**Background**

Glaziers replace shop windows and office panes from pavements and inside buildings. The panes are too heavy to carry, and the doorways are too narrow for an ordinary crane. They need a tracked glass installation manipulator: a small battery crane that picks a pane up, drives with it and sets it, worked by one person. Between panes it should also serve as a general site crane.

**Goals**

- Carry and set a pane of 170 kg with its middle up to 2.5 m above the ground.
- Pick panes up lying flat, bring them upright, and turn them fully in their own plane.
- Lift 550 kg at 1.1 m from the turning axis, and 190 kg at 2.5 m.
- Turn the load 60 degrees to either side when set up for work.
- Hoist 350 kg on a rope.
- Drive at 1.8 km/h on the level, and climb a 15 degree loading ramp without a load.

**Constraints**

- Without its glass lifter it passes a doorway 800 mm wide and 2,000 mm high, and is at most 2.2 m long for transport.
- At most 1,250 kg, lifter included.
- 24 V battery supply and 2 kW of drive power; one charge gives an hour of full-power running in all.
- It works outdoors in rain and dirt, on pavements that fall up to 3 degrees, and leaves no marks on indoor floors.
- EN 13000 applies to the crane, and EN 13155 to the glass lifter.
- 60 machines a year, at a middle price: cost matters, but not above safety.
- The maker is a small machinery builder. It can call on welding, machining, sheet-metal work, foundries, forges, plastics moulders, electronics assemblers and the usual trade in standard components.

**Design reasoning**

**A door's width against a crane's footing**

The hard contradiction is a machine that passes an 800 mm door and then holds 190 kg far out to one side. Outriggers would settle it, but a crane on outriggers can't drive with the pane. So the tracks themselves spread, 200 mm a side.

I check the worst case, with the boom level, fully out and slewed 68 degrees. The hook is 2.82 m from the slew axis, or 2.62 m sideways. With the tracks in, their middles lie 285 mm from the centre, and the load tips with 190 × (2.62 − 0.285) = 444 kg m. About 280 kg of ballast, 630 mm behind the axis, and some 520 kg of tracks, chassis and power box give back only about 390. Spread to 485 mm, it is 405 against 550, less some 45 for the boom's own overhang. That is a margin of about a quarter, on estimated masses. EN 13000 asks as much plus a share of the boom, and a 3 degree fall takes more. So the controller allows 190 kg only to 2.5 m, where 190 × (2.32 − 0.485) = 349 kg m leaves over 40%, and 160 kg at full reach, where 160 × (2.62 − 0.485) = 342 kg m leaves as much. The fall is still to be worked out, and may cost ballast.

The ballast can't simply stay out. The machine would then be 2.27 m long, over the limit. Fixed in its inner position it gives back 78 kg m less, which leaves under a quarter at 2.5 m, less than EN 13000 asks. It therefore slides 300 mm on two arms between needle-bearing rollers, and a spring-loaded pin locks it at either end. Magnetic switches report that both tracks and the ballast are out, and only then does the controller allow the full load chart.

Each track frame hangs on two 70 x 50 x 5 mm box beams, which keep 254 mm in their sleeves. With 550 kg held out to one side, the track there carries about 13 kN. If all of it falls on one beam, that beam sees 13 kN × 260 mm = 3.4 kN m at the sleeve's mouth, or some 180 MPa.

**Getting a pane 2.5 m up**

A rigid boom long enough would be over 3 m long in transport. One telescopic stage of 800 mm puts the pane's middle at 2.1 m with the boom at 65 degrees; two stages put it at 2.84 m. I take two. One cylinder under the boom pushes the first stage, and leaf chains over rollers pull the second stage out and in at the same rate.

The tubes are 130 x 90, 100 x 70 and 70 x 50 mm, all with 4 mm walls in S355. With 550 kg close in, the main tube carries 5.4 kN × 1.11 m = 6.0 kN m just ahead of its heel plates, about 100 MPa before its own weight. With 190 kg fully out, the first stage carries 1.86 kN × 1.83 m = 3.4 kN m at the main tube's mouth, again about 100 MPa, and the second stage sees about 110 at the first one's mouth. Acetal pads guide the stages, and shims and guide bolts set their play. The cylinder's rod eye hangs on a 25 mm pin, as the load drops if that breaks: 21 kN × 76 mm / 4 bends it to 260 MPa. An M16 bolt would see 990, and hold only while it clamped its spacers hard.

The luff cylinder has a 60 mm bore. At 170 bar it pushes 48 kN, on a lever of 250 mm with the boom level, so 12 kN m. The load of 550 kg needs 7.8 kN m, and the boom and winch about one more. At 75 degrees the lever shrinks to 114 mm, but the load's arm shrinks faster.

For slewing, a worm-driven ring would turn all the way round, but would need a rotary union for the oil. The brief asks for 60 degrees a side. A rack with 143 mm of travel on a 60 mm pitch radius gives 68, and the hoses just loop up beside the column. Its 40 mm cylinder pulls 13 kN, so 780 N m. On a 3 degree fall, 550 kg at 1.22 m needs 345.

**Oil, current and tracks**

Eight motions need large forces at low speed, one or two at a time. Eight electric actuators would each need their own reducer and brake. One 2 kW pump motor and a valve block do it with cylinders I can make. Two 12 V, 225 Ah lead batteries feed it; their 124 kg sits low and helps stability.

Each travel drive gives 260 N m on the track's 115 mm pitch radius, so the pair pulls 4.5 kN. A 15 degree ramp takes 2.8 kN plus rolling drag. The brakes hold 6.5 kN. At 50 turns a minute the tracks run 2.2 km/h and take 20 litres of oil a minute, for which the two pump stages, 7.7 cm³ together, must turn at 2,600 a minute. The larger pump stage unloads at 45 bar, so ramps are climbed more slowly. The rubber tracks are non-marking, and the rollers are sealed and greased for life.

When the stop loop opens, pump and valve coils lose their supply, and load-holding valves and spring brakes take over.

**Holding glass from a hook**

A powered head fixed to the boom would steer the pane better, but it would load the boom's tip always and take the hook away. I hang the lifter on the hook instead, so the crane stays a crane.

A 300 mm pad is rated 100 kg. There are two vacuum circuits, and either alone should hold twice the pane, 340 kg. Three pads a circuit hold 300; four hold 400. So there are eight pads, four close in and four on arms.

The pane lies 195 mm ahead of the tilt pin: 1,668 N × 0.195 m = 325 N m, or about 430 with the frame. On the strut's 62 mm lever that is 7 kN, and the hand-pumped strut is rated 10. Its 110 mm stroke tilts the pane through 90 degrees. The frame turns on a spindle and locks every 45 degrees.

For rope work a hydraulic winch sits on the boom. A sheave head, stowed behind the ballast, is pinned into the tip. On the top layer, 320 N m at 72 mm give 4.4 kN, enough for 420 kg and the sheave's friction.

**Sixty a year**

This volume pays for no moulds or casting patterns. Plates are laser-cut, covers are folded, beams are sawn from tube, and pins, bosses and the cylinders' caps, glands and pistons are turned. Ballast slabs are flame-cut from plate. Most pivots share one pin diameter, 25 mm, with one bush size and one keeper. Motors, valves, slewing ring, tracks, suction pads and sensors are bought.

Welding distorts the deck and the column's foot, so I don't rely on their faces. The slewing ring is bedded on 1.5 mm of cast epoxy at each side, and its bolts are tightened after curing.

The chassis and its cylinders come first, then the track frames, which slide into their sleeves. Column, ballast, power box and the finished boom follow. For service, hood and nose come off, and the batteries slide out to the left once a bolted rail is removed.

**Against the brief**

- Pane of 170 kg with its middle at 2.5 m: the height is met, 2.84 m with the boom out at 65 degrees. That one person can drive with it isn't shown: its swing, and the speed and boom position that keep it in check, have to be worked out.
- Flat to upright: not met without a push by hand for the last 10 degrees. A full turn: met.
- 550 kg at 1.1 m and 190 kg at 2.5 m: the boom tubes' bending strength is met at 1.22 and 2.82 m, with about 110 MPa where S355 yields at 355. The tube walls at the pads, the welds of boom and track beams, the slewing ring's bolts and fatigue are still to be calculated. Stability on the level is to be tested; on a 3 degree fall it is missed until the load chart and the ballast for it are worked out.
- Slewing 60 degrees: met, 68. With the ballast in, the controller stops at 50, short of the power box's grab rail.
- Rope hoist of 350 kg: met, 420.
- 1.8 km/h: to be tested, as it hangs on the pump's speed under load. The 15 degree ramp: met by calculation.
- Doorway: met, 701 mm wide and 1.52 m high with the boom level. Length: met, 1.97 m.
- Mass: about 1,090 kg, an estimate to be weighed.
- 24 V and 2 kW: met. An hour at 100 A, spread over a day, takes under half of the 225 Ah.
- Non-marking tracks: met. Rain and dirt, EN 13000 and EN 13155: to be tested.
- Price: not costed, so still open; parts and hours must be priced for 60 a year before release.

Some weak spots remain. Pane and lifter together weigh about 255 kg, more than the 190 allowed at 2.5 m, so a pane can't be set at full level reach. A hanging pane swings in wind. It also hangs about 10 degrees top-forward, and needs a push of some 150 N at its foot to come plumb. A removable telescopic prop from the boom's tip to the lift bar, free while the boom luffs and then jacked out from the ground, must press it plumb and hold it steady; the prop's load and a wind limit have to be worked out. The track tensioner is a plain screw without a recoil spring, so a trapped stone loads it directly. It must get a spring, unless a calculation shows that screw and frame bear the stone.

**What is still open**

The model that follows has neither the prop nor any ballast that the 3 degree fall may cost. The fall, the open strength sums, the tensioner and the pricing hold up every machine; prop, wind limit and driving with a pane hold up only the glass lifter.

design.py (build123d, millimetres) builds the pieces and their assembly, and ends with product, the parts list, where each made piece names the folder of its shop programs. Its other words: bodies: what moves as one, the first standing still; joins: how the copies of a body hold; joints: a tree, each at 0 in the pose drawn; stops: copies that meet at the end of a range; loops: pins that close a linkage; couples: gears, screws, belts and cables; rolls: how it runs on the floor; cables: drawn only; order: each copy with the way it comes from, and how far; show: about six seconds of the product at work; along: threaded on before the wire is fixed; carries: the load of its use; yearly: how many are made in a year; spec: the ratings, loads, sizes and flows of such a product; drives: what moves each axis; tools: tool points with their payload; unit: two parts of one bought reducer or screw; tolerances: datums, sizes and fits that matter, by piece. Part 1 of 8:

FILE: design.py
"""Tracked pick-and-carry mini crane, 24 V electro-hydraulic, with an eight-pad vacuum glass lifter on its hook.

x points forward, y to the left, z up; the origin lies on the floor under the slew axis.
Plates lie flat in their own XY plane; turned and sawn pieces stand along their own Z.
"""

import math
from collections import namedtuple
from functools import cache

from build123d import *


def polar(radius, degrees, centre=(0, 0)):
    return centre[0] + radius * math.cos(math.radians(degrees)), centre[1] + radius * math.sin(math.radians(degrees))


def circle_of(radius, count, start=0, centre=(0, 0)):
    return [polar(radius, start + 360 * k / count, centre) for k in range(count)]


def grid(xs, ys):
    return [(x, y) for x in xs for y in ys]


def both(size):
    return -size, size


# ---- Standard parts ----
PITCH = {3: 0.5, 4: 0.7, 5: 0.8, 6: 1, 8: 1.25, 10: 1.5, 12: 1.75, 16: 2, 20: 2.5}
CLEAR = {3: 3.4, 4: 4.5, 5: 5.5, 6: 6.6, 8: 9, 10: 11, 12: 13.5, 16: 17.5, 20: 22}
HEX = {5: (8, 3.5, 4.7), 6: (10, 4, 5.2), 8: (13, 5.3, 6.8), 10: (16, 6.4, 8.4), 12: (18, 7.5, 10.8), 16: (24, 10, 14.8)}  # across flats, head, nut
LOCK_NUT_H, THIN_NUT_H = {12: 14.4, 16: 19.6}, {6: 3, 12: 6, 16: 8}
CAP_HEAD = {3: (5.5, 2.5), 4: (7, 3), 5: (8.5, 4), 6: (10, 5), 8: (13, 6), 10: (16, 8), 12: (18, 10), 16: (24, 14)}  # head, key
BUTTON_HEAD = {4: (7.6, 2.2, 2.5), 5: (9.5, 2.75, 3), 6: (10.5, 3.3, 4), 8: (14, 4.4, 5)}  # across, high, key
SUNK_HEAD = {6: 13.44}
WASHER = {6: (6.4, 12, 1.6), 8: (8.4, 16, 1.6), 10: (10.5, 20, 2), 12: (13, 24, 2.5), 16: (17, 30, 3)}
LEAD_IN = 0.8
WELD_PLAY = 0.3  # of a cut hole round what is welded into it
EDGE_BREAK, MITRE_BREAK, MOUTH_BREAK, FLAME_EDGE_BREAK = 0.3, 0.25, 0.5, 1.5  # of cut edges and open holes that a hand meets; a flame-cut edge strays further, and gets more

# ---- Pivots: one size of pin and flanged bush (ISO 4379) serves the whole machine ----
PIN_D, PIN_PLAY = 25, 0.05
PIN_HEAD_RIM, PIN_HEAD_T = 5.5, 5
BUSH_D, BUSH_L, BUSH_FLANGE_D, BUSH_FLANGE_T = 30, 20, 38, 2
BOSS_D = 45
END_PLAY = 0.5
KEEPER_T, KEEPER_R, KEEPER_ARM = 4, 20, 30
KEEPER_TURN = {"foot": 90, "heel": 180, "boom": 150, "hook": 60, "tilt": 90, "spindle": 90, "chain": 45, "rod": 90}
GREASE_Z, GREASE_THREAD = 18.5, 5.5  # of the nipple in a crane pivot, from the middle of its boss

# ---- Bought fittings ----
FINE_PITCH = 1.5
PLUNGER_D, PLUNGER_THREAD, PLUNGER_PIN_D, PLUNGER_STROKE = 16, 25, 10, 10
LOCK_HOLE_D = PLUNGER_PIN_D + 0.5
PANEL_D, PANEL_STEM = 22, 13  # switches and gauges for a 22 mm panel hole, IEC 60947-5-1
PANEL_HOLE_D = PANEL_D + 0.5
FOOT_T = 4
# Magnetic switches M12 x 1, IEC 60947-5-2: each closes only over its own magnet, which stands under it when the track or the ballast is fully out
SWITCH_D, SWITCH_PITCH, SWITCH_THREAD = 12, 1, 40
TARGET_T, TARGET_SUNK, TARGET_IN = 4, 0.5, 12  # the magnet's thickness, its depth under the sliding face, its distance from a beam's end
CLEVIS_PIN_D, CLEVIS_HEAD, COTTER_D, COTTER_HOLE_D = 16, (25, 4.5), 3, 4  # ISO 2341 B, with a spring cotter DIN 11024
CLEVIS_PIN_L = {"tip": 70, "socket": 60, "head": 55, "extension": 60}
E_CLIP, STRUT_PIN_GRIP, STRUT_PIN_L, STRUT_SHIM = (12, 23, 1.3), 68.2, 74, (16.2, 22, 2)  # DIN 6799: groove, outside, thickness; the shim is DIN 988

# ---- Hydraulic cylinders: 40 mm bore for spread, slew and telescope, 60 mm for the boom ----
Ram = namedtuple("Ram", "bore rod screw thread piston")  # diameters, the size of its screws, the depth of thread in its cap, the piston's length
SMALL_RAM = Ram(bore=40, rod=25, screw=12, thread=16, piston=30)
LUFF_RAM = Ram(bore=60, rod=30, screw=16, thread=22, piston=60)
RAM_WALL, PISTON_PLAY = 5, 0.3
CAP_L, CAP_SPIGOT, CAP_PORT_Z = 46, 4, 27
GLAND_L, GLAND_IN, GLAND_THREAD, GLAND_LAND_Z = 70, 48, (32, 45), 30
# The rod side's port is welded to the barrel, in line with the cap's, and opens round the gland's nose: the gland may end at any angle
GLAND_NOSE_L, GLAND_NOSE_GAP, BARREL_PORT_Z = 16, 2, 7
SPANNER_HOLE_D, SPANNER_HOLE_DEPTH, SPANNER_HOLE_Z = 6, 4, 62  # two in the gland, for a pin spanner DIN 1810 B
ROD_FLAT_L, ROD_FLAT_DEPTH = 10, 1.5  # spanner flats of 22 and 27 on the end of a rod, which stays outside its wiper
ROD_HOLE_D, ROD_HOLE_DEPTH = 4, 3.5  # the telescope's rod is too long for the mill, and has two holes for a pin spanner instead
GLAND_PITCH, BARREL_THREAD, THREAD_STEP = 1.5, 19, 3  # the thread is so much larger than the bore, to let the seals pass
CORD, GROOVE_W, GROOVE_DEPTH = 3, 4, 2.4  # the gland's static O-ring, squeezed by a fifth
BACK_UP_T = 1.4  # a PTFE ring on the O-ring's dry side closes the gap to the bore, in a groove that is so much wider, ISO 3601-2
SEAL_LEAD_ANGLE, SEAL_LEAD_STEP = 20, THREAD_STEP - GLAND_PITCH  # each bore opens to its thread's crests, so that the seals slide in uncut, ISO 3601-2
SEAL_LEAD_L = SEAL_LEAD_STEP / 2 / math.tan(math.radians(SEAL_LEAD_ANGLE))
PISTON_SEAL, GUIDE_RING, ROD_SEAL = (4.2, 5.5), (5.6, 1.5), (5.6, 3.5)  # width and depth of their grooves; the first is ISO 7425-1
GUIDE_RING_IN, GUIDE_RING_PLAY, SEAL_LIP = 6, 0.06, 0.6  # from the piston's ends; in the bore; how far a seal's lip is pressed back
GLAND_SEAL_Z, ROD_SEAL_Z = 22, 57
BACK_UP_Z = GLAND_SEAL_Z + GROOVE_W / 2
WIPER_WALL, WIPER_T = 3.5, 5
ROD_SEAT, ROD_THREAD = 5, 24  # how deep the rod sits in the piston; thread in each of its ends
PISTON_SCREW_L, PISTON_SCREW_IN = 30, 18
BONDED_SEAL = {12: (12.7, 18, 1.5), 16: (16.7, 24, 1.5)}  # under the head of a piston's screw, so that no oil passes along it
PORT_D, PORT_PITCH, PORT_DEPTH, PORT_FACE_D, PORT_FACE, OIL_WAY_D = 10, 1, 10, 16, 1.5, 5  # DIN 3852 port M10 x 1
NIPPLE_HEX, NIPPLE_L, HOSE_D, MAIN_HOSE_D, HOSE_BEND_R = 14, 20, 10, 14, 40
SUCTION_HOSE_D, CRIMP_L, ELBOW_L = 27, 20, 30  # the suction hose has a bore of 19 mm; a hose stays straight over its crimped end
SUCTION_PIPE_D, SUCTION_BORE, SUCTION_THREAD_D = 25, 22, 30
HOLDING_L, HOLDING_HALF, HOLDING_PORT_Z = 50, 28, 16
HOLDING_PORTS = {"cap": 0, "rod": -18, "gland": 18}  # from the valve section's two lines, and on to the cylinder's gland

# ---- Tracks; "out" is measured outward from a track's middle ----
TRACK_W, TRACK_PITCH, TRACK_LINKS, SPROCKET_TEETH = 130, 72, 39, 10  # rubber track 130 x 72 x 39
TRACK_Y, SPREAD = 485, 200
AXLE_Z, SPROCKET_X = 130, -155
TRACK_PITCH_R, TRACK_CORD_DEPTH = TRACK_PITCH * SPROCKET_TEETH / (2 * math.pi), 9.5  # the track keeps its pitch at the cords, which lie behind its steel links
TRACK_R = TRACK_PITCH_R - TRACK_CORD_DEPTH  # to its inner face
WHEELBASE = TRACK_PITCH * (TRACK_LINKS - SPROCKET_TEETH) / 2
IDLER_X = SPROCKET_X + WHEELBASE
BELT_T, LUG_BASE, LUG_TOP = 16, 50, 26
WINDOW_L, WINDOW_W = 32, 20
HORN_H, HORN_BASE, HORN_TOP, HORN_OUT = 13, 32, 14, (12, 24)
WHEEL_R = 105
SPROCKET_T, TOOTH_R, TOOTH_BASE, TOOTH_TIP = 15, 116, 22, 10
IDLER_T, IDLER_HOLE_D, IDLER_HOLE_R = 20, 36, 64
ROLLER_D, ROLLER_WAIST_D, ROLLER_WAIST = 112, 82, 54
# Rollers and idlers are packed with grease and sealed for life: at each end a plain bush, a lip seal on the chromed axle and a thrust washer
LIP_SEAL_D, LIP_SEAL_T, LIP_SEAL_SEAT, THRUST_WASHER = 35, 5, 5.5, (PIN_D + 0.2, 44, BUSH_FLANGE_T)
ROLLER_Z = AXLE_Z - WHEEL_R + ROLLER_D / 2 - 0.5  # the rollers carry the machine, and press into the rubber
ROLLERS = [(x, ROLLER_Z) for x in (60, 287, 447, 698)]
FRAME_GAP, FRAME_T = 78, 10
FRAME_OUT = FRAME_GAP / 2 + FRAME_T
FRAME_REAR, FRAME_FRONT, FRAME_LOW, FRAME_TOP, FRAME_EAR_R, FRAME_LOBE_R = -35, 760, 72, 204, 96, 20
FRAME_ROOF = FRAME_TOP - FRAME_T
FRAME_RIBS, RIB_LOW = (195, 520, 600), 110
TENSION_WINDOW = (492, 546, 120, 184)  # in the inner plate, for a spanner
FRAME_HOSES = (-5, 145)
FORK_REAR, FORK_LOW, FORK_R, FORK_BRIDGE_T, FORK_Z = 660, 140, 50, 12, 168
FORK_GAP = FRAME_GAP - 2 * FRAME_T - END_PLAY
FORK_BOLTS = [(702, FORK_Z), (728, FORK_Z)]
IDLER_TRAVEL = (-30, 15)  # back to fit the track, forward to take up its wear
TENSION_L, TENSION_Z = 170, 152
DRIVE_PILOT_D, DRIVE_FLANGE_D, DRIVE_FLANGE_T, DRIVE_SPLIT = 130, 184, 10, 24
DRIVE_BOLTS = circle_of(77, 5, 162)[:4]
HUB_PILOT_D, HUB_END = 84, -45
DRIVE_RATIO, ROTOR_D, ROTOR_PLAY, ROTOR_ENDS = 25, 20, 0.1, (-25, FRAME_OUT + DRIVE_FLANGE_T)  # the motor's shaft, inside the travel drive
SPROCKET_BOLTS = circle_of(53, 6, 30)

# ---- Chassis ----
CHASSIS_Y, GROUND_CLEARANCE = 205, 65
BEAM_W, BEAM_H, BEAM_WALL, BEAM_L, TUBE_R = 50, 70, 5, 465, 8
# Beams and sleeves are precision tube; the beams are tacked to their frame while they sit in the sleeves
BEAM_X = {-1: (165, 575), 1: (225, 635)}  # right and left beams lie side by side
SLEEVE_W, SLEEVE_H, SLEEVE_WALL = 60, 80, 4.5
SLEEVE_MOUTH_Y, SLEEVE_NIPPLES = 225, [(1, 215), (-1, -10)]  # grease goes in where the beam bears: on top at the mouth, underneath at its end
NIPPLE_PROUD = 1.5
SPREAD_SWITCH_Y, SPREAD_SWITCH_GAP = TRACK_Y - FRAME_OUT - BEAM_L + TARGET_IN, 0.5  # over the magnet of a beam that is fully out
SILL_W, SILL_H, SILL_WALL, SILL_REAR, SILL_FRONT, SILL_CAP_T, SILL_R = 60, 100, 5, -90, 800, 5, 10
SILL_LOW = AXLE_Z + SLEEVE_H / 2
SILL_TOP = SILL_LOW + SILL_H
SILL_IN = CHASSIS_Y - SILL_W
SILL_Y, HOSE_DUCT_D, HOSE_DUCT_WALL, HOSE_DUCT_OUT = SILL_IN + SILL_W / 2, 33.7, 2, 4  # the travel hoses go down through the sills, clear of the tracks
SPREAD_X, SPREAD_OFFSET = 400, 30  # the two cylinders lie to either side of this station
SKIRT_T, SKIRT_HALF, SKIRT_WINDOW_D, BELLY_T = 8, 145, 56, 5
SKIRT_Y = CHASSIS_Y - 10 - SKIRT_T  # to its inner face
BELLY_HOLES = grid(both(110), both(150))  # they hold the plate while its edges are broken, and let water and oil run off
YOKE_T, YOKE_BOLT_X, YOKE_BOLT_Z = 15, 65, 172
YOKE_BOLTS = [(SPREAD_X + x, YOKE_BOLT_Z) for x in both(YOKE_BOLT_X)]
SPACER_D, SPACER_WALL = 20, 3
YOKE_Y = TRACK_Y - FRAME_OUT - YOKE_T
BEARER_W, BEARER_T, BEARER_HALF, BEARER_X, BEARER_BOLT_Y = 50, 25, 250, (240, 600), 110

# ---- Slew unit ----
SLEW_RANGE = 68  # to each side
DECK_Z, DECK_T, DECK_FRONT, DECK_REAR, DECK_HOLE_D = 215, 20, 124, -115, 140
# Chassis and column don't go on the mill. The ring's two pilots are milled in the loose plates; after welding, each ring is bedded on cast resin, which takes up
# the plate's distortion, and its bolts are tightened only when that has cured
DECK_SEAT, FLANGE_SEAT, PILOT_PLAY, RING_BED_T = 2, 3, 0.1, 1.5
RING_Z = DECK_Z + DECK_T - DECK_SEAT
RING_D, RING_RACE_D, RING_H, RING_STEP, RING_SUNK = 280, 210, 30, 5, 10  # four-point ball ring
RING_INNER_D = RING_RACE_D - 1
RING_INNER_BOLTS, RING_OUTER_BOLTS = circle_of(83, 12, 15), circle_of(126, 12)
FLANGE_Z = RING_Z + RING_STEP + RING_H
MODULE, PINION_TEETH, BACKLASH = 5, 24, 0.2
PINION_R = MODULE * PINION_TEETH / 2
PINION_Z, PINION_FACE, PINION_HUB_D, PINION_PILOT_D, PINION_PILOT_L = 179, 39, 95, 40, 10
PINION_SCREWS, PINION_DOWELS, DOWEL_D, DOWEL_L = circle_of(35, 6), [polar(35, angle) for angle in (30, 150, 210, 330)], 10, 30
MAGNET_D, MAGNET_T, MAGNET_SEAT_D, MAGNET_SEAT_L = 10, 5, 10.1, 2
RACK_SIZE, RACK_FACE, RACK_L, RACK_Z, RACK_AXIS = 35, 30, 240, 197, 17  # RACK_AXIS: from the pitch line back to the cylinder's axis
RACK_GAPS = 13
RACK_BACK = PINION_R + RACK_SIZE - MODULE
SLEW_STROKE, SLEW_RAM_X, SLEW_ANCHOR_T = 143, 498, 20
GUIDE_L, GUIDE_Y, GUIDE_LOW, GUIDE_PLAY = 120, (-115, -70), 170, 0.1
GUIDE_BOLTS = [(x, -103) for x in (-32, 0, 32)]
GUIDE_DOWELS, GUIDE_DOWEL_D, GUIDE_DOWEL_L = [(x, -103) for x in both(50)], 8, 60
STRAP_T, STRAP_SCREWS = 4, [(x, -104) for x in both(16)]
SENSOR_D, SENSOR_H, SENSOR_SCREWS = 28, 8, [(x, 0) for x in both(22)]

# ---- Column, in side view (x, z) ----
FLANGE_D, FLANGE_T, HUB_SEAT_D = 284, 20, PINION_HUB_D + 1
COLUMN_Z = FLANGE_Z - FLANGE_SEAT + FLANGE_T
COLUMN_GAP, CHEEK_T, BACK_T = 105, 12, 6
CHEEK_OUT = COLUMN_GAP / 2 + CHEEK_T
HEEL, LUFF_FOOT = (-222, 1010), (-15, 340)
CHEEK = [(-88, COLUMN_Z), (56, COLUMN_Z), (56, 435, 60), (10, 540), (-73, 735, 150), (-92, 800, 100), (-92, 945, 30), (-160, 1052, 30), (-265, 1052, 42), (-265, 965, 40),
         (-242, 930, 40), (-242, 800, 20), (-207, 772, 40), (-88, 440, 200)]
COLUMN_BACK = [(-192, 760), (-78, 440), (-78, COLUMN_Z)]
LAMP_X, LAMP_Y, LAMP_Z, LAMP_D, LAMP_TIERS = -122, -128, 800, 62, (60, 110, 248)
LAMP_BRACKET_T, LAMP_BRACKET_SCREWS = 4, [(LAMP_X + x, 765) for x in both(16)]
RECEIVER_PLATE, RECEIVER_PLATE_T = (-185, -30, 948, 1075), 4
RECEIVER_PLATE_SCREWS = [(-172, 965), (-172, 1025)]
RECEIVER_AT, RECEIVER_SCREWS = (-95, 1012), tuple((0, y) for y in both(52))

# ---- Luff cylinder; places on the boom are (along, above) from the heel pin ----
LUFF_ANGLE, LUFF_RANGE = 34, (0, 75)
LUFF_STOP = -2  # the piston meets its cap only here: at the lowest working angle it still stands on 9 mm of oil, whose pressure shows the load
LUFF_PIN = (250, -18)
EYE_T, EYE_R, EYE_L, EYE_THREAD, EYE_STUD_L = 25, 35, 62, 22, 36


def luff_pin(angle):
    return polar(math.hypot(*LUFF_PIN), angle + math.degrees(math.atan2(LUFF_PIN[1], LUFF_PIN[0])), HEEL)


def luff_length(angle):
    return math.dist(LUFF_FOOT, luff_pin(angle))


LUFF_STROKE = math.ceil(luff_length(LUFF_RANGE[1]) - luff_length(LUFF_STOP) + 0.5)
LUFF_SHUT = round(luff_length(LUFF_STOP) - 0.1, 1)  # from pin to pin

# ---- Ballast, drawn slid out ----
BALLAST_TRAVEL, BALLAST_REAR = 300, -760
ARM_T, ARM_LOW, ARM_TOP, ARM_FRONT = 15, 845, 895, -65
CORE_T, INNER_SLAB_T, OUTER_SLAB_T = 30, 50, 80
ARM_IN = CORE_T / 2 + INNER_SLAB_T
BALLAST_HALF = ARM_IN + ARM_T + OUTER_SLAB_T
BALLAST_FACE = [(-552, ARM_LOW), (-552, 794, 10), (-522, 772, 10), (-470, 617, 20), (-511, 427, 10), (-735, 427, 10), (BALLAST_REAR, 520, 20)]
BALLAST_CROWN = [(BALLAST_REAR, 905, 10), (-670, 880, 40)]
# With the ballast slid in, the boom's heel swings down between the arms, so the slabs between them and the lifting eye stay low
INNER_CROWN, BALLAST_EYE, BALLAST_EYE_D, BALLAST_EYE_R = [(BALLAST_REAR, 866, 10), (-700, 866, 20), (-650, ARM_LOW, 20)], (-734, 895), 25, 26
ARM_ROLLER_D, ARM_ROLLER_W, ARM_RACE_D, ARM_STUD_D, ARM_PLATE_T = 35, 19, 22, 15, 6  # yoke track roller NATV 15
ARM_STUD_PLAY, ARM_SHIM, ARM_END_WASHER, ARM_PLAY = 0.02, (15, 21, 1), (8.4, 24, 2), 0.4
ARM_ROLLER_X, ARM_ROLLER_Z = (-222, -108), (ARM_LOW - ARM_ROLLER_D / 2, ARM_TOP + ARM_ROLLER_D / 2)
# The lower rear and the upper front roller carry the ballast; the other two stand off
ARM_ROLLERS = [(ARM_ROLLER_X[i], ARM_ROLLER_Z[k] + off * ARM_PLAY) for i, k, off in ((0, 0, 0), (1, 0, -1), (1, 1, 0), (0, 1, 1))]
ARM_PLATE_X = (-242, -90)
ARM_ROLLER_IN = CHEEK_OUT + ARM_SHIM[2]
ARM_PLATE_IN = ARM_ROLLER_IN + ARM_ROLLER_W
ARM_OUT, ARM_PLATE_OUT = ARM_IN + ARM_T, ARM_PLATE_IN + ARM_PLATE_T
ARM_LOCK = (-168, (ARM_LOW + ARM_TOP) / 2)
ARM_SWITCH, ARM_SWITCH_GAP = (-132, ARM_LOCK[1]), 2  # over the magnet in the left arm when the ballast is out
ARM_STOPS = [(ARM_PLATE_X[1] + CAP_HEAD[10][0] / 2, ARM_LOCK[1]), (ARM_PLATE_X[0] - CAP_HEAD[10][0] / 2 - BALLAST_TRAVEL, ARM_LOCK[1])]

# ---- Stowed on the ballast: the angled section, and the winch head ----
KNUCKLE_TOP, KNUCKLE_LEAN, KNUCKLE_TUBE_L, KNUCKLE_GAP, KNUCKLE_T = (-741, 905), 8, 285, 30, 5
KNUCKLE_WALL = 4.5
KNUCKLE_HOLES = (75, 345, 420)  # down from its top: upper tie rod, pivot, lower tie rod
KNUCKLE_PARKS = [(-52, -300), (-48, -375)]  # stowed, the bolts that take the tie rods' places in its spigot and its angle lock wait here
KNUCKLE_BOLTS = [(0, -KNUCKLE_HOLES[1]), *KNUCKLE_PARKS]
TIE_RODS = [polar(KNUCKLE_HOLES[k], KNUCKLE_LEAN - 90, KNUCKLE_TOP) for k in (0, 2)]
TIE_ROD_L = 440
SPIGOT_L, SPIGOT_HOLES, SPIGOT_HOLE_D = 270, (KNUCKLE_HOLES[0], 175), 16.5
KNUCKLE_IN = BALLAST_HALF + HEX[16][2]
HEAD_CENTRE, HEAD_R, HEAD_CHEEK_T, HEAD_LEVER_T = (-832, 782), 112, 8, 4
HEAD_NOTCH_D, HEAD_NOTCHES = 8, range(96, 190, 9)  # in the cheeks' rim
HEAD_PIN, SHEAVE_AT, WEIGHT_AT = (-780, 872), (-852, 782), (-962, 700)
SHEAVE_D, SHEAVE_GROOVE, SHEAVE_SLEEVE_D, WEIGHT_D, ROPE_D = 180, 12, 25, 64, 6
# For work the head's spigot is pinned in the boom's tip; the rope then runs over the sheave's top, 100 mm above the tube, and falls clear in front of it
HEAD_SPIGOT_Z, HEAD_SPIGOT_L, HEAD_PLATE_T, HEAD_PLATE_H = 727, 90, 10, 80
HEAD_OUT = CORE_T / 2 + HEAD_CHEEK_T
HEAD_LEVER_OUT = HEAD_OUT + HEAD_LEVER_T
# The hook weight of 2.5 kg hangs on the rope's thimble by its upper bolt, and takes the swivel hook on its lower one
WEIGHT_HOOK_AT, WEIGHT_CORE = (WEIGHT_AT[0], WEIGHT_AT[1] - 116), (56, 20, 82)  # the core's width, and its ends under the upper bolt
WEIGHT_BOLT_D, WEIGHT_BOLT_L, WEIGHT_BOLT_SHANK = 12, 90, 60  # ISO 4014: the thimble and both cheeks bear on its plain shank
# The hoist limit (anti-two-block, EN 13000): a ring hangs round the rope, 300 mm under the head, and holds a radio switch closed by its cord until the hook weight lifts it.
# Stowed, the ring sits on the hook weight's bolt; all of it is on the left
LIMIT_SWITCH_AT, LIMIT_SWITCH_CASE, LIMIT_SWITCH_SCREWS = (-860, 690), (64, 30, 30), tuple((x, 0) for x in both(40))
LIMIT_SWITCH_SEAT = 4.6  # under the screws' heads: their tips end inside the lever
LIMIT_RING_AT, LIMIT_RING_BORE, LIMIT_RING_T, LIMIT_CORD_AT = (WEIGHT_AT[0], WEIGHT_AT[1] - 44), 36, 20, (WEIGHT_AT[0] + 36, WEIGHT_AT[1] - 26)

# ---- Power box ----
BOX_REAR, BOX_FRONT, BOX_HALF, BOX_TOP, SEAM, SKIN_T, SKIN_R = 90, 825, 270, 760, 517, 2.5, 3
BOX_LOW, BOX_IN = SILL_TOP + BEARER_T, BOX_HALF - SKIN_T
NOSE = [(765, BOX_LOW), (BOX_FRONT, 350), (BOX_FRONT, 712), (680, BOX_TOP), (SEAM + 1, BOX_TOP)]
WALL_T, TRAY_T, TRAY_FRONT, TRAY_RIM, TAPPED_T = 3, 4, 760, 40, 6  # whatever takes an M6 thread is TAPPED_T thick
RAIL_IN, RAIL_BOLTS = BOX_IN - TAPPED_T, [(x, SILL_TOP + BEARER_T / 2) for x in BEARER_X]
TRAY_REAR, TRAY_Z = BOX_REAR + WALL_T, BOX_LOW + TRAY_T
HOOP_X, HOOP_LOW = (492, 542), 340
HOOD_SCREWS, NOSE_SCREWS = [(x, 318) for x in (125, 466)], [(x, 318) for x in (570, 730)]
HOOD_SEAM_X, NOSE_SEAM_X, SEAM_SCREW_Z, SEAM_SCREW_Y = 504, 528, (409, 680), both(200)
HOOD_SEAM_SCREWS = [(HOOD_SEAM_X, z) for z in (371, *SEAM_SCREW_Z)]
STRIP_W, STRIP_T, STRIP_Z = 16, 2, (303, 700)
CORNER_STRIP_TOP, CORNER_SCREWS = 511, [(BOX_REAR + 9, z) for z in (355, 490)]  # it guards the edge that the hose loop passes
CHARGER_AT, CHARGER_SCREWS = (282, 703), grid(both(104), both(24))
ISOLATOR_AT, STOP_BUTTON_AT, HOOD_EYE_AT = (428, 616), (468, 217), (478, -63)
SOCKET_AT, SOCKET_SCREWS = (574, 568), tuple((0, z) for z in both(72))
GRAB_D, GRAB_WALL, GRAB_ENDS, GRAB_Z, GRAB_OUT, GRAB_CLIPS = 20, 2, (40, 526), 715, 20, (110, 480)
PLUG_D = GRAB_D - 2 * GRAB_WALL + 0.5  # rubber, squeezed into the tube
BUMPERS, BUFFER_D, BUFFER_L, BUFFER_STUD = [(y, 688) for y in both(240)], 30, 25, 6
DRAIN_AT, DRAIN_CLIP_AT = (720, -110), (805, 385)
HOSE_SLOT = (-205, -85, 322, 378)  # in the rear wall
WALL_PLAY = 0.8  # between the rear wall and the hood

# ---- Inside the power box
BATTERY, BATTERY_POST, POST_D, POST_COVER_D, POST_LEAD_Z = (275, 518, 215), (95, 225, 25), 18, 36, 14  # EN 50342 size C, with the posts at the left, where they slide out
BATTERY_STOP_X, BATTERY_STOP_T, BULKHEAD_X = 118, 5, 672
BATTERY_X = tuple(BATTERY_STOP_X + k * (BULKHEAD_X - BATTERY_STOP_X) for k in (0.25, 0.75))
VENT, VENTS = (150, 8), grid((-170, 0, 170), [z + 18 * k for z in (400, 674) for k in range(5)])  # 175 cm2 in low down and out under the roof, EN 62485-3
WATER_AT, WATER_Y = (215, 502), 175  # one coupling tops up all the cells
SHELF_Z, SHELF_HALF, SHELF_RIM = 556, 255, 36
SHELF_UNDER = SHELF_Z - TAPPED_T
POST_X = [x + side for x in BATTERY_X for side in both(BATTERY_POST[0])]
POST_NOTCH, POST_NOTCHES = 24, [(POST_X[0], POST_X[0]), (POST_X[1], POST_X[2]), (POST_X[3], POST_X[3])]  # the shelf is open so far round each post, for its clamp and cover
SHELF_SCREWS = [(y, SHELF_Z - 24) for y in (-235, 0, 235)]
SHELF_BUFFERS, SHELF_CABLE_HOLES = grid(BATTERY_X, both(130)), [(130, -229), (470, -228)]
DUCT_X, CABLE_HOLE_D, TRIM_T, TRIM_W = 106, 30, 2, 3
FLOOR_SLOT, FLOOR_SLOTS = (134, 18), [(DUCT_X, y) for y in both(130)]
FLOOR_DRAINS = [(DUCT_X, y) for y in both(235)]  # they also hold the floor while its edges are broken
SHELF_SLOT, SHELF_SLOTS = (144, 24), [(DUCT_X + 23, y) for y in both(125)]
VALVE_AT, VALVE_BOLTS, VALVE_SECTIONS = (240, 40), tuple(grid(both(30), both(192))), [-160 + 40 * k for k in range(8)]
VALVE_INLET_Y, VALVE_PORT_X, VALVE_H, VALVE_COIL = 160, 20, 70, (100, 38)
MOTOR_AT, MOTOR_BOLTS, MOTOR_D, MOTOR_L, MOTOR_Z = (575, -80), tuple(grid(both(75), both(60))), 125, 250, 72
PUMP_L, PUMP_FLANGE_T = 130, 20
FILTER_AT, FILTER_SCREWS, FILTER_H = (397, 163), tuple((44 * s, -24 * s) for s in both(1)), 140
# Pump and filter have elbows, so that their hoses rise into the free room over the shelf, and the suction hose runs along the motor
FILTER_PORT_X, FILTER_PORT_Z, PUMP_PORT_Y, PUMP_OUTLET_X, PUMP_INLET_X, SUCTION_TURN = 46, 28, MOTOR_L / 2 + 75, -55, 82, -55
CONTACTOR_AT, FUSE_AT, LEVEL_AT, SMALL_UNIT_SCREWS = (345, -205), (232, -205), (420, -165), tuple((x, 0) for x in both(42))
CABINET_AT, CABINET, CABINET_WALL, CABINET_SCREWS = (421, 5), (130, 200, 60), 3, tuple(grid(both(45), both(112)))
CABINET_LID_SCREWS, CABINET_GLANDS = grid(both(57), both(92)), grid(both(40), (-54, -18, 18, 54))
BOARD, BOARD_T, BOARD_Z, BOARD_SCREWS, BOARD_POSTS = (172, 100), 1.6, 10, grid(both(81), both(45)), grid((-40, 0, 40), both(36))
TANK_REAR, TANK_FRONT, TANK_HALF, TANK_TOP, TANK_KNEE = 679, 818, 255, 695, (756, 355)
TANK_STUDS = grid((700, 740), both(230))
EARTH_L, NOSE_EARTH_AT, HOOD_EARTH_AT, SHELF_EARTH_AT = 12, (600, 722), (462, 665), (610, -238)
CONTACTOR_H, FUSE_H = 60, 24
STUD_D, STUD_L, STUD_X, FUSE_REACH = 8, 14, 20, 30  # the terminals of contactor and main fuse
BREATHER_AT, SUCTION_AT, RETURN_AT, RETURN_SCREWS = (712, 60), (709, -200), (714, 175), tuple((0, y) for y in both(40))

# ---- Boom, in its own side view (along, above) from the heel pin; the stages are drawn retracted ----
MAIN, STAGE_1, STAGE_2, BOOM_WALL = (130, 90), (100, 70), (70, 50), 4  # height, width
MAIN_V, PAD_T, PAD_PLAY = 130, 6, 0.4
MAIN_LOW, MAIN_TOP = MAIN_V - MAIN[0] / 2, MAIN_V + MAIN[0] / 2
STAGE_1_V = MAIN_LOW + BOOM_WALL + PAD_T + STAGE_1[0] / 2
STAGE_2_V = STAGE_1_V - STAGE_1[0] / 2 + BOOM_WALL + PAD_T + STAGE_2[0] / 2
TOP_GAP = MAIN[0] - STAGE_1[0] - 2 * BOOM_WALL - PAD_T  # the chains run in it
MAIN_ENDS, STAGE_1_ENDS, STAGE_2_ENDS = (-137, 1232), (-100, 1360), (20, 1465)
HEEL_MITRE, MOUTH_MITRE = 20, 34
TELESCOPE_STROKE, TELESCOPE_OUT = 800, 335  # of each stage
PLATE_T, LUG_T = 6, 8
HEEL_PLATE = [(-158, MAIN_LOW + 2), (0, -66, 38), (90, 30, 30), (200, -40, 60), (265, -72, 40), (335, 0, 10), (335, 125, 8), (-134, 125, 5)]
MAIN_COLLAR = [(1110, 180, 5), (1128, 245, 5), (1186, 245, 5), (1196, 180), (1276, 118, 5), (1276, 50, 5), (1160, 50, 5)]
STAGE_COLLAR = [(1248, 165, 5), (1262, 235, 5), (1338, 235, 5), (1338, 150), (1412, 92, 5), (1412, 70, 5), (1370, 40), (1366, 0, 22), (1318, 0, 22), (1300, 66, 20)]
TIP_PLATE_END = STAGE_2_ENDS[1] - 3  # beside the tube it ends short, so that the winch head and the angled section butt on the tube itself
TIP_PLATE = [(1385, 150, 5), (TIP_PLATE_END, 162, 8), (TIP_PLATE_END, 66, 20), (1473, 36, 20), (1473, -38, 26), (1417, -38, 26)]
HOOK_PIN = (1445, -10)  # so far ahead of the rod eye and under it that the hook hangs plumb at every angle
PIN_SETBACK = 25  # of the hole that locks an accessory, from the end of its socket
TIP_HOLE = (STAGE_2_ENDS[1] - PIN_SETBACK, STAGE_2_V)
GUIDE_BOLT_AT = {"main": (1180, 150), "stage": (1325, 135)}
BRIDGE_T, MAIN_BRIDGE_U, STAGE_BRIDGE_U, CHAIN_V, GUIDE_SCREWS = 12, 1150, 1322, 221, [(y, 215) for y in both(20)]
PAD_L, PAD_W, PAD_U, PAD_NOTCH = 70, 50, {"main": 1220, "stage": 1338}, (6, 16)
PAD_STOP_L, PAD_STOP_T, PAD_STOP_Y = 16, 4, {"main": 31, "stage": 20}  # a screwed bar before and behind each pad
PAD_STOP_U = (PAD_L + PAD_STOP_L) / 2 + 0.2
PUCK_D, WIDE_PUCK_D, PUCK_SPIGOT_D, PUCK_SEAT_D, PUCK_IN = 36, 70, 17.9, 18, 22
# The play is set to the tubes as they come, and again as the pads wear: by shims under each puck, from none to twice the pack drawn (3 mm each way in width,
# 4.5 in height, against 2.6 in the tubes), and at the mouths by guide bolts with lock nuts
THIN_SHIM_T, THICK_SHIM_T, PUCK_SPIGOT_IN, GUIDE_BOLT_PROUD = 1.5, 3, 5, 11
# Leaf chain AL466, 10.4 high and 20.5 wide, 42 kN; it ends in fork links of two pitches with hardened 5 mm pins, on tongues of 8 mm
CHAIN_H, CHAIN_W, FORK_PIN_D, TONGUE_T = 10.4, 20.5, 5, 8
TONGUE_END = 12  # beyond the pin, at both ends of the chain that carries the load
CHAIN_ROLLER_D, CHAIN_FLANGE_D, CHAIN_FLANGE_T, CHAIN_HUB_D, CHAIN_AXLE_D, CHAIN_AXLE_L = 48, 54, 3, 30, 20, 80
TAIL_ROLLER, MOUTH_ROLLER, CHAIN_WINDOW_D = (-10, 154), (1279, 192), 40
CHAIN_WINDOWS = [TAIL_ROLLER[0] - 16, TAIL_ROLLER[0] + 8, MOUTH_ROLLER[0] - 8, MOUTH_ROLLER[0] + 16]  # two holes that run into each other for each roller
ADJUSTER_L, CLEVIS_W, CLEVIS_L, CLEVIS_NECK, CLEVIS_IN = 90, 20, 50, 30, 15
CHAIN_TAKE_UP = 26  # one nut locks the adjuster in its clevis, one behind the bridge draws both back, and one in front locks them there
CLEVIS_OUT = BRIDGE_T + PLATE_T + 2 * HEX[10][2] + CHAIN_TAKE_UP  # from the bridge's rear face, with new chains
CHAIN_LUG_U, CHAIN_BAR, CHAIN_ANCHOR_U, CHAIN_ANCHOR_SCREWS = 106, (43, 125), 1085, both(12)  # for chains of 101 and 95 pitches
TELESCOPE_U, TELESCOPE_V, TELESCOPE_ANCHOR_T, HANGER_U, HANGER_T = 329, 25, 20, 1190, 10
COLLAR_D, COLLAR_SOCKET = 60, 9  # the telescope barrel's threaded mouth
BARREL_END_Z = CAP_L + CAP_SPIGOT + TELESCOPE_STROKE + SMALL_RAM.piston + GLAND_IN - BARREL_THREAD  # where the collar's thread begins
ROD_EYE_U, ROD_EYE_T, ROD_EYE_L = 1342, 20, 45
EXTENSION, EXTENSION_WALL, EXTENSION_ENDS, EXTENSION_V, EXTENSION_IN = (60, 40), 5, (160, 1385), 80, 58
EXTENSION_SLEEVE_L, PEG_U, PEG_V, PEG_D, PEG_FOOT_D = 50, (203, 899), 88, 16, 26
EXTENSION_SLEEVE_U, EXTENSION_HOLES = EXTENSION_ENDS[1] + 7 - EXTENSION_SLEEVE_L, (300, 550, 990, 1255)
SHACKLE_U = EXTENSION_ENDS[1] - PIN_SETBACK  # the hook's shackle is bolted through the extension's end
PEG_GRIP = EXTENSION_IN - MAIN[1] / 2 + EXTENSION[1]
PEG_L = PEG_GRIP + 8
HEEL_NIPPLE, BOOM_NIPPLE = (-91, 80), (805, 176)  # grease for the first stage
LIFTING_LUG_U, STAY_LUG, WORK_LAMP_AT = 305, (451, 245), (712, 5)
HOSE_CLAMPS, CLAMP_PLATE_T, CLAMP_H = [(u, -26) for u in (77, 250)], 10, 31
CLAMP_V = MAIN_TOP + CLAMP_PLATE_T
ANGLE_SENSOR_U, LENGTH_SENSOR_U, BOOM_SENSOR_SCREWS = 480, 1000, tuple((0, y) for y in both(42))
WIRE_POST, WIRE_POST_D, WIRE_POST_L, WIRE_Y = (1292, MAIN_V), 10, 35, 70

# ---- Winch, on the boom ----
WINCH_AT, WINCH_GAP, WINCH_PAD_T, WINCH_BASE_T = (837, 362), 124, 20, 8
WINCH_OUT, MOTOR_CHEEK_T, WINCH_FLANGE_T = WINCH_GAP / 2 + PLATE_T, 12, 13
MOTOR_CHEEK_OUT = WINCH_GAP / 2 + MOTOR_CHEEK_T
WINCH_PADS, WINCH_BOLT_Y = (725, 900), 18
WINCH_BOLTS = grid(WINCH_PADS, both(WINCH_BOLT_Y))
WINCH_BASE_V = MAIN_TOP + WINCH_PAD_T
WINCH_FOOT_V = WINCH_BASE_V + 2 * WINCH_BASE_T
WINCH_CHEEK = [(735, WINCH_FOOT_V), (920, WINCH_FOOT_V), (965, 370, 40), (905, 470, 70), (720, 515, 30), (655, 425, 25), (692, 272, 20)]
WINCH_TIES, WINCH_TIE_D = [(682, 425), (735, 490), (885, 452)], 20
DRUM_D, DRUM_WALL, DRUM_L, DRUM_FLANGE_D, DRUM_HUB_D, DRUM_HUB_L, DRUM_BOSS_L = 90, 8, 96, 176, 56, 60, 40
DRUM_Y = 6  # it lies off the middle, to leave room for the rope's clamps outside its right flange
ROPE_TAIL_R, ROPE_CLAMP_R, ROPE_HOLE_TURN, ROPE_CLAMP_TURNS, ROPE_CLAMP_H = 52, 63, 90, (140, 190), 11
DRUM_END = WINCH_GAP / 2 - BUSH_FLANGE_T
DRUM_PLAY = 1  # along its axis: drum and frame are both welded
WINCH_PILOT_D, WINCH_MOTOR_BOLTS, WINCH_CAP_SCREWS, WINCH_CAP_D, WINCH_CAP_T = 82.5, circle_of(53, 2), circle_of(49, 3, 90), 116, 12  # SAE A two-bolt flange
WINCH_SHAFT_D, KEY_W, KEY_H, KEY_L, KEYWAY_DEPTH = 32, 10, 8, 56, 3.3  # DIN 6885
KEY_AT = (WINCH_SHAFT_D / 2 - 5, 0, DRUM_END - MOTOR_CHEEK_OUT - DRUM_HUB_L / 2)
WINCH_LEVER = [(700, 228, 5), (765, 262, 5), (745, 292, 5), (690, 300, 20), (662, 352, 20), (572, 458, 60), (496, 494, 5), (488, 476, 5), (556, 442, 50),
               (598, 355, 30), (596, 310, 20), (625, 222, 10)]
LEVER_SCREWS, STAY_TOP, STAY_EYE_W = [(712, 278), (742, 268)], (620, 332), 15
SWITCH_ARM = [(895, 262, 5), (960, 226, 10), (1005, 240, 10), (1095, 345, 6), (1062, 372, 6), (975, 272, 15), (906, 306, 5)]
SWITCH_ARM_SCREWS, WINCH_SWITCH_AT, WINCH_SWITCH_SCREWS = [(914, 272), (920, 288)], (1045, 318), ((-34, 9), (34, -9))
WINCH_SWITCH_H, FEELER_PIVOT, FEELER_D, FEELER_KNEE, FEELER_Y = 28, (12, 0), 4, 50, -18  # its feeler lies on the rope, and trips it at the last three turns
ROPE_TOP_R = DRUM_D / 2 + 5 * ROPE_D * 0.9
THIMBLE, FERRULE, THIMBLE_Z = (22, 8), (12, 22), 22  # the rope's eye, EN 13411-3: mean diameter and section; diameter and length; it is strapped to the coil
# The brake valve sits on the motor's port face: a counterbalance valve, and a shuttle valve that feeds and vents the spring brake
WINCH_PORT_FACE, WINCH_PORT_Z, BRAKE_VALVE, BRAKE_VALVE_PORT, BRAKE_PORT_Z, BRAKE_HOUSING_D = 56, 112, (60, 40), 14, 27, 78
BRAKE_VALVE_SCREWS = both(18)

# ---- Hook and link; z is measured from the hook pin ----
HOOK_SWIVEL_Z, HOOK_THROAT_Z, HOOK_THROAT_D, HOOK_OUTSIDE_D, HOOK_T = -85, -179, 44, 96, 24
HOOK_WIRE, LOOSE_EYE_D, SWIVEL_PLAY = 18, 32, 3
EYE_SAG = (LOOSE_EYE_D - PIN_D) / 2
LINK_L, LINK_W, LINK_T, LINK_SLEEVE_D, LINK_GAP = 110, 44, 6, 25, 26
LINK_Z = HOOK_THROAT_Z - (HOOK_THROAT_D - LINK_SLEEVE_D) / 2
LIFTER_YAW, LIFTER_LEAN = 15, 12

# ---- Vacuum lifter, seen from behind: (right, up) from its hub, and depth behind the glass ----
CUP_D, CUP_H, CUP_BOLTS, CUP_BARB = 300, 22, grid(both(24), both(76)), (-70, 50)
CUP_BRIDGE, CUP_BRIDGE_T, CUP_RING_T = (38, 92), 10, 5
CUP_SLEEVE_D, CUP_SLEEVE_WALL = 16, 2.5  # a cup's bolt clamps this sleeve, not the tubes
BASE_DEPTH, BASE_T, BASE_SIDE, BASE_CORNER = CUP_H + CUP_BRIDGE_T, 5, 280, (107, 300)
DECK_DEPTH = BASE_DEPTH + BASE_T
ARM_ANGLE, ARM_ROOT, CUP_RADII = 30, 32, (330, 935)
SOCKET, SOCKET_WALL, SOCKET_R, SOCKET_ENDS, SIDE_SOCKET_ENDS = 50, 4.5, 6, (95, 425), (150, 440)
CUP_ARM, CUP_ARM_WALL, CUP_ARM_ENDS = 40, 3, (260, 955)
SOCKET_DEPTH, SOCKET_PIN_AT = DECK_DEPTH + SOCKET / 2, 385
CLEVIS_GRIP = {"tip": STAGE_2[1] + 2 * PLATE_T, "socket": SOCKET, "head": 2 * HEAD_OUT, "extension": EXTENSION[1]}
SPIDER, SPIDER_NOTCH = (175, 122), (62, 90)  # half sizes of the plate that ties the sockets' backs to the hub, and of its waist
POST_L = 75
COVER_DEPTH, COVER_T, COVER_SKIRT, COVER_POSTS = DECK_DEPTH + POST_L, 2, 60, [(s * a, b) for a, b in ((90, 275), (215, 62)) for s in both(1)]
HAND_RAIL_D, HAND_RAIL_WALL, HAND_RAIL_R, HAND_RAIL_DEPTH, HAND_RAIL_SIDE, HAND_RAIL_END, HAND_RAIL_BEND = 25, 2, 50, 133, 368, 391, 60
HAND_RAIL_TOP = HAND_RAIL_SIDE - HAND_RAIL_END / math.tan(math.radians(HAND_RAIL_BEND))  # half of its top run
STRUT_T, STRUT_FOOT = 12, (305, 345)
HUB_GAP, HUB_FRONT = 88, 27
INDEX_D, INDEX_T, INDEX_R, INDEX_LOCK = 200, 8, 85, -45
YOKE_DEPTH, BACK_PLATE_T, TILT_SIDE_T, TILT_GAP = HUB_FRONT + HUB_GAP, 25, 8, 52
TILT_PIN, TILT_RANGE, TILT_STOP_D = (195, -30), 90, 12  # (depth, up)
LIFT_BAR, LIFT_BAR_WALL, LIFT_BAR_ENDS = 50, 4, (-60, 640)
TILT_STOP = (TILT_PIN[0] - (LIFT_BAR + TILT_STOP_D) / 2, 132)

# The eyes stand so far behind the glass that hook and boom tip clear a tall pane. It hangs with its top 10 degrees forward, and 150 N at the foot of a 2.5 m pane set it plumb.
LIFT_EYES, LIFT_HEAD_T = [(135, 620), (135, 540)], 25
# The strut behind the bar is pumped out by hand to raise the pane and let in by its valve to lower it: 430 N m on 62 mm are 7 kN
STRUT_FOOT_PIN, STRUT_TOP_PIN, STRUT_D, STRUT_ROD_D, STRUT_BODY_L, STRUT_EYE_D, STRUT_EYE_W = (257, -78), (255, 500), 36, 20, 290, 28, 49
STRUT_BORE, STRUT_PISTON_L, STRUT_GLAND_L = 28, 16, 30
STRUT_L = math.dist(STRUT_FOOT_PIN, STRUT_TOP_PIN)
STRUT_CRANK = (STRUT_FOOT_PIN[0] - TILT_PIN[0], STRUT_FOOT_PIN[1] - TILT_PIN[1])
STRUT_STROKE = round(STRUT_L - math.dist(polar(math.hypot(*STRUT_CRANK), math.degrees(math.atan2(*STRUT_CRANK[::-1])) + TILT_RANGE, TILT_PIN), STRUT_TOP_PIN), 1)
GAUGES, METER_AT, LIFTER_SWITCHES = [(a, -150) for a in both(56)], (177, -41), [(105, -222), (135, -180)]
CHARGING_AT, ENABLE_AT = (-105, -222), (-140, -125)  # the release takes two hands, EN 13155
INDICATORS, INDICATOR_D, INDICATOR_BEZEL, INDICATOR_STEM = [(132, -45), (112, -140)], 8, (12, 5), 10  # power, beside the meter; vacuum, beside the gauges
LOWER_COVER_HOLES = [*GAUGES, METER_AT, *LIFTER_SWITCHES, CHARGING_AT, ENABLE_AT]
RESERVE_UP, RESERVE_D, RESERVE_L, RESERVE_SCREWS = 158, 56, 190, tuple((a, 0) for a in both(106))
LIFTER_BATTERY_AT, LIFTER_BATTERY_SCREWS = (0, -240), tuple((a, 15) for a in both(86))
VACUUM_PUMP_AT, VACUUM_VALVE_AT = (0, 262), (0, 212)
VACUUM_UNIT_SCREWS = tuple((a, 0) for a in both(66))
TRAP_X, TRAP_UP, TRAP_H, TRAP_SCREWS = 112, 212, 45, tuple((0, b) for b in both(26))  # one in each circuit
MANIFOLD_UP, MANIFOLD, MANIFOLD_SCREWS = 110, (76, 18, 26), tuple((a, 0) for a in both(46))  # one in each circuit
PLANT = [((0, RESERVE_UP), RESERVE_SCREWS), ((0, -RESERVE_UP), RESERVE_SCREWS), (LIFTER_BATTERY_AT, LIFTER_BATTERY_SCREWS), (VACUUM_PUMP_AT, VACUUM_UNIT_SCREWS),
         (VACUUM_VALVE_AT, VACUUM_UNIT_SCREWS), *(((a, TRAP_UP), TRAP_SCREWS) for a in both(TRAP_X)), *(((0, up), MANIFOLD_SCREWS) for up in both(MANIFOLD_UP))]


# ======== Sketches and features that many pieces share ========

STANDING = (Align.CENTER, Align.CENTER, Align.MIN)
HANGING = (Align.CENTER, Align.CENTER, Align.MAX)


def on(point, normal, across=None):
    """The place whose z axis leaves point along normal."""
    return Plane(origin=point, x_dir=across, z_dir=normal).location


def outline(points):
    """A closed outline through corners (x, y) or (x, y, radius)."""
    corners = [p[:2] for p in points]
    if sum(a[0] * b[1] - b[0] * a[1] for a, b in zip(corners, corners[1:] + corners[:1])) < 0:
        corners.reverse()
    with BuildSketch() as sketch:
        Polygon(*corners, align=None)
        for x, y, radius in (p for p in points if len(p) == 3):
            fillet(sketch.vertices().sort_by_distance((x, y, 0))[0], radius)
    return sketch.sketch


def panel(x0, x1, y0, y1, radius=0):
    return outline([(x, y, radius) if radius else (x, y) for x, y in ((x0, y0), (x1, y0), (x1, y1), (x0, y1))])


def box_section(width, height, wall, radius):
    with BuildSketch() as sketch:
        RectangleRounded(width, height, radius)
        RectangleRounded(width - 2 * wall, height - 2 * wall, radius - wall, mode=Mode.SUBTRACT)
    return sketch.sketch


def fold_section(points, thickness, radius):
    """The section of a folded sheet whose outer face runs through points; the metal lies to the left of that run."""
    run = [Vector(*p) for p in points]
    ways = [(b - a).normalized() for a, b in zip(run, run[1:])]
    left = [Vector(-w.Y, w.X) for w in ways]
    mitres = [left[0], *((a + b) / (1 + a.dot(b)) for a, b in zip(left, left[1:])), left[-1]]
    turns = [None, *(a.cross(b).Z > 0 for a, b in zip(ways, ways[1:])), None]
    outer = [(p.X, p.Y) if t is None else (p.X, p.Y, radius + thickness * t) for p, t in zip(run, turns)]
    inside = [p + m * thickness for p, m in zip(run, mitres)]
    inner = [(p.X, p.Y) if t is None else (p.X, p.Y, radius + thickness * (not t)) for p, t in zip(inside, turns)]
    return outline(outer + inner[::-1])


def cut_edges(sheet, thickness):
    """The edges between a folded sheet's skins and the narrow faces that the laser leaves; they are brushed while the blank is flat."""
    across = lambda edge: abs(edge.length - thickness) < 0.01
    return [edge for face in sheet.faces() if any(map(across, face.edges())) for edge in face.edges() if not across(edge)]


def turned(outside, bore=None):
    """The half section of a turned piece, from (diameter, z) corners of its outside and its bore, both with z rising."""
    bore = bore or [(0, outside[0][1]), (0, outside[-1][1])]
    return Plane.XZ * outline([(d / 2, z) for d, z in outside + bore[::-1]])


def eased(d, z0, z1, lead=LEAD_IN):
    """Corners of a cylinder with a chamfer at each end; a negative lead opens a bore's mouths."""
    return [(d - 2 * lead, z0), (d, z0 + abs(lead)), (d, z1 - abs(lead)), (d - 2 * lead, z1)]


def holes(d, places, depth=None):
    """Holes through all, or to a depth under each place."""
    with Locations(*places):
        Hole(d / 2, depth)


def deburr(tube, mitred=False):
    """Both ends of a sawn tube, inside and out."""
    ends = [edge for face in tube.faces() if face.inner_wires() for edge in face.edges()]
    if mitred:
        fillet(ends, MITRE_BREAK)
    else:
        chamfer(ends, EDGE_BREAK)


def break_mouths(piece, axis):
    """A light countersink at each hole of the two outermost faces."""
    faces = piece.faces().filter_by(axis).sort_by(axis)
    chamfer([edge for face in (faces[0], faces[-1]) for wire in face.inner_wires() for edge in wire.edges()], MOUTH_BREAK)


def blind_depth(depth, pitch):
    return depth + 3 * pitch


def blind_holes(d, depth, places, pitch=None):
    """Tapped holes with depth of thread, drilled three pitches deeper to a point."""
    pitch = pitch or PITCH[d]
    core, floor = round(d - pitch, 1), blind_depth(depth, pitch)
    with BuildPart(mode=Mode.PRIVATE) as tool:
        revolve(turned([(core, -floor), (core, -depth), (d, -depth), (d, 0)], [(0, -floor - 0.3 * core), (0, 0)]), Axis.Z)
    with Locations(*places):
        add(tool.part, mode=Mode.SUBTRACT)


def dowel_holes(d, depth, places):
    """Reamed blind holes that end in the drill's point."""
    with BuildPart(mode=Mode.PRIVATE) as tool:
        revolve(turned([(d, -depth), (d, 0)], [(0, -depth - 0.3 * d), (0, 0)]), Axis.Z)
    with Locations(*places):
        add(tool.part, mode=Mode.SUBTRACT)


def block(x0, x1, y0, y1, z0, z1, mode=Mode.ADD):
    with Locations((x0, y0, z0)):
        Box(x1 - x0, y1 - y0, z1 - z0, align=Align.MIN, mode=mode)


def drum(d, z0, z1, at=((0, 0),), mode=Mode.ADD):
    with Locations(*[(x, y, z0) for x, y in at]):
        Cylinder(d / 2, z1 - z0, align=STANDING, mode=mode)


def hexagon(flats, z0, z1, mode=Mode.ADD):
    extrude(Plane.XY.offset(z0) * outline(circle_of(flats / math.sqrt(3), 6)), z1 - z0, mode=mode)


# ======== Standard parts ========


@cache
def make_hex_bolt(d, length):
    with BuildPart() as part:
        hexagon(HEX[d][0], 0, HEX[d][1])
        drum(d, -length, 0)
    return part.part


@cache
def make_cap_screw(d, length):
    head, key = CAP_HEAD[d]
    with BuildPart() as part:
        drum(head, 0, d)
        drum(d, -length, 0)
        hexagon(key, 0.45 * d, d, Mode.SUBTRACT)
    return part.part


@cache
def make_button_screw(d, length):
    head, high, key = BUTTON_HEAD[d]
    with BuildPart() as part:
        revolve(turned([(d, -length), (d, 0), (head, 0), (head, 0.15 * high), (0.8 * head, 0.7 * high), (0.5 * head, high)]), Axis.Z)
        hexagon(key, 0.4 * high, high, Mode.SUBTRACT)
    return part.part


@cache
def make_sunk_screw(d, length):
    head = SUNK_HEAD[d]
    with BuildPart() as part:
        revolve(turned([(d, -length), (d, (d - head) / 2), (head, 0)]), Axis.Z)
        hexagon(BUTTON_HEAD[d][2], -2.5, 0, Mode.SUBTRACT)
    return part.part


@cache
def make_nut(d):
    with BuildPart() as part:
        hexagon(HEX[d][0], 0, HEX[d][2])
        Hole(d / 2)
    return part.part


@cache
def make_thin_nut(d):
    with BuildPart() as part:
        hexagon(HEX[d][0], 0, THIN_NUT_H[d])
        Hole(d / 2)
    return part.part


@cache
def make_lock_nut(d):
    with BuildPart() as part:
        hexagon(HEX[d][0], 0, HEX[d][2])
        drum(0.9 * HEX[d][0], 0, LOCK_NUT_H[d])
        Hole(d / 2)
    return part.part


@cache
def make_ring(bore, outside, thickness):
    """Washers, wipers, rubber rings and discs."""
    with BuildPart() as part:
        drum(outside, 0, thickness)
        if bore:
            Hole(bore / 2)
    return part.part


@cache
def make_stud(d, length):
    with BuildPart() as part:
        drum(d, -length, 0)
    return part.part


@cache
def make_o_ring(bore, cord):
    with BuildPart() as part:
        Torus((bore + cord) / 2, cord / 2)
    return part.part


@cache
def make_bush():
    with BuildPart() as part:
        drum(BUSH_FLANGE_D, 0, BUSH_FLANGE_T)
        drum(BUSH_D, BUSH_FLANGE_T - BUSH_L, 0)
        Hole(PIN_D / 2)
    return part.part
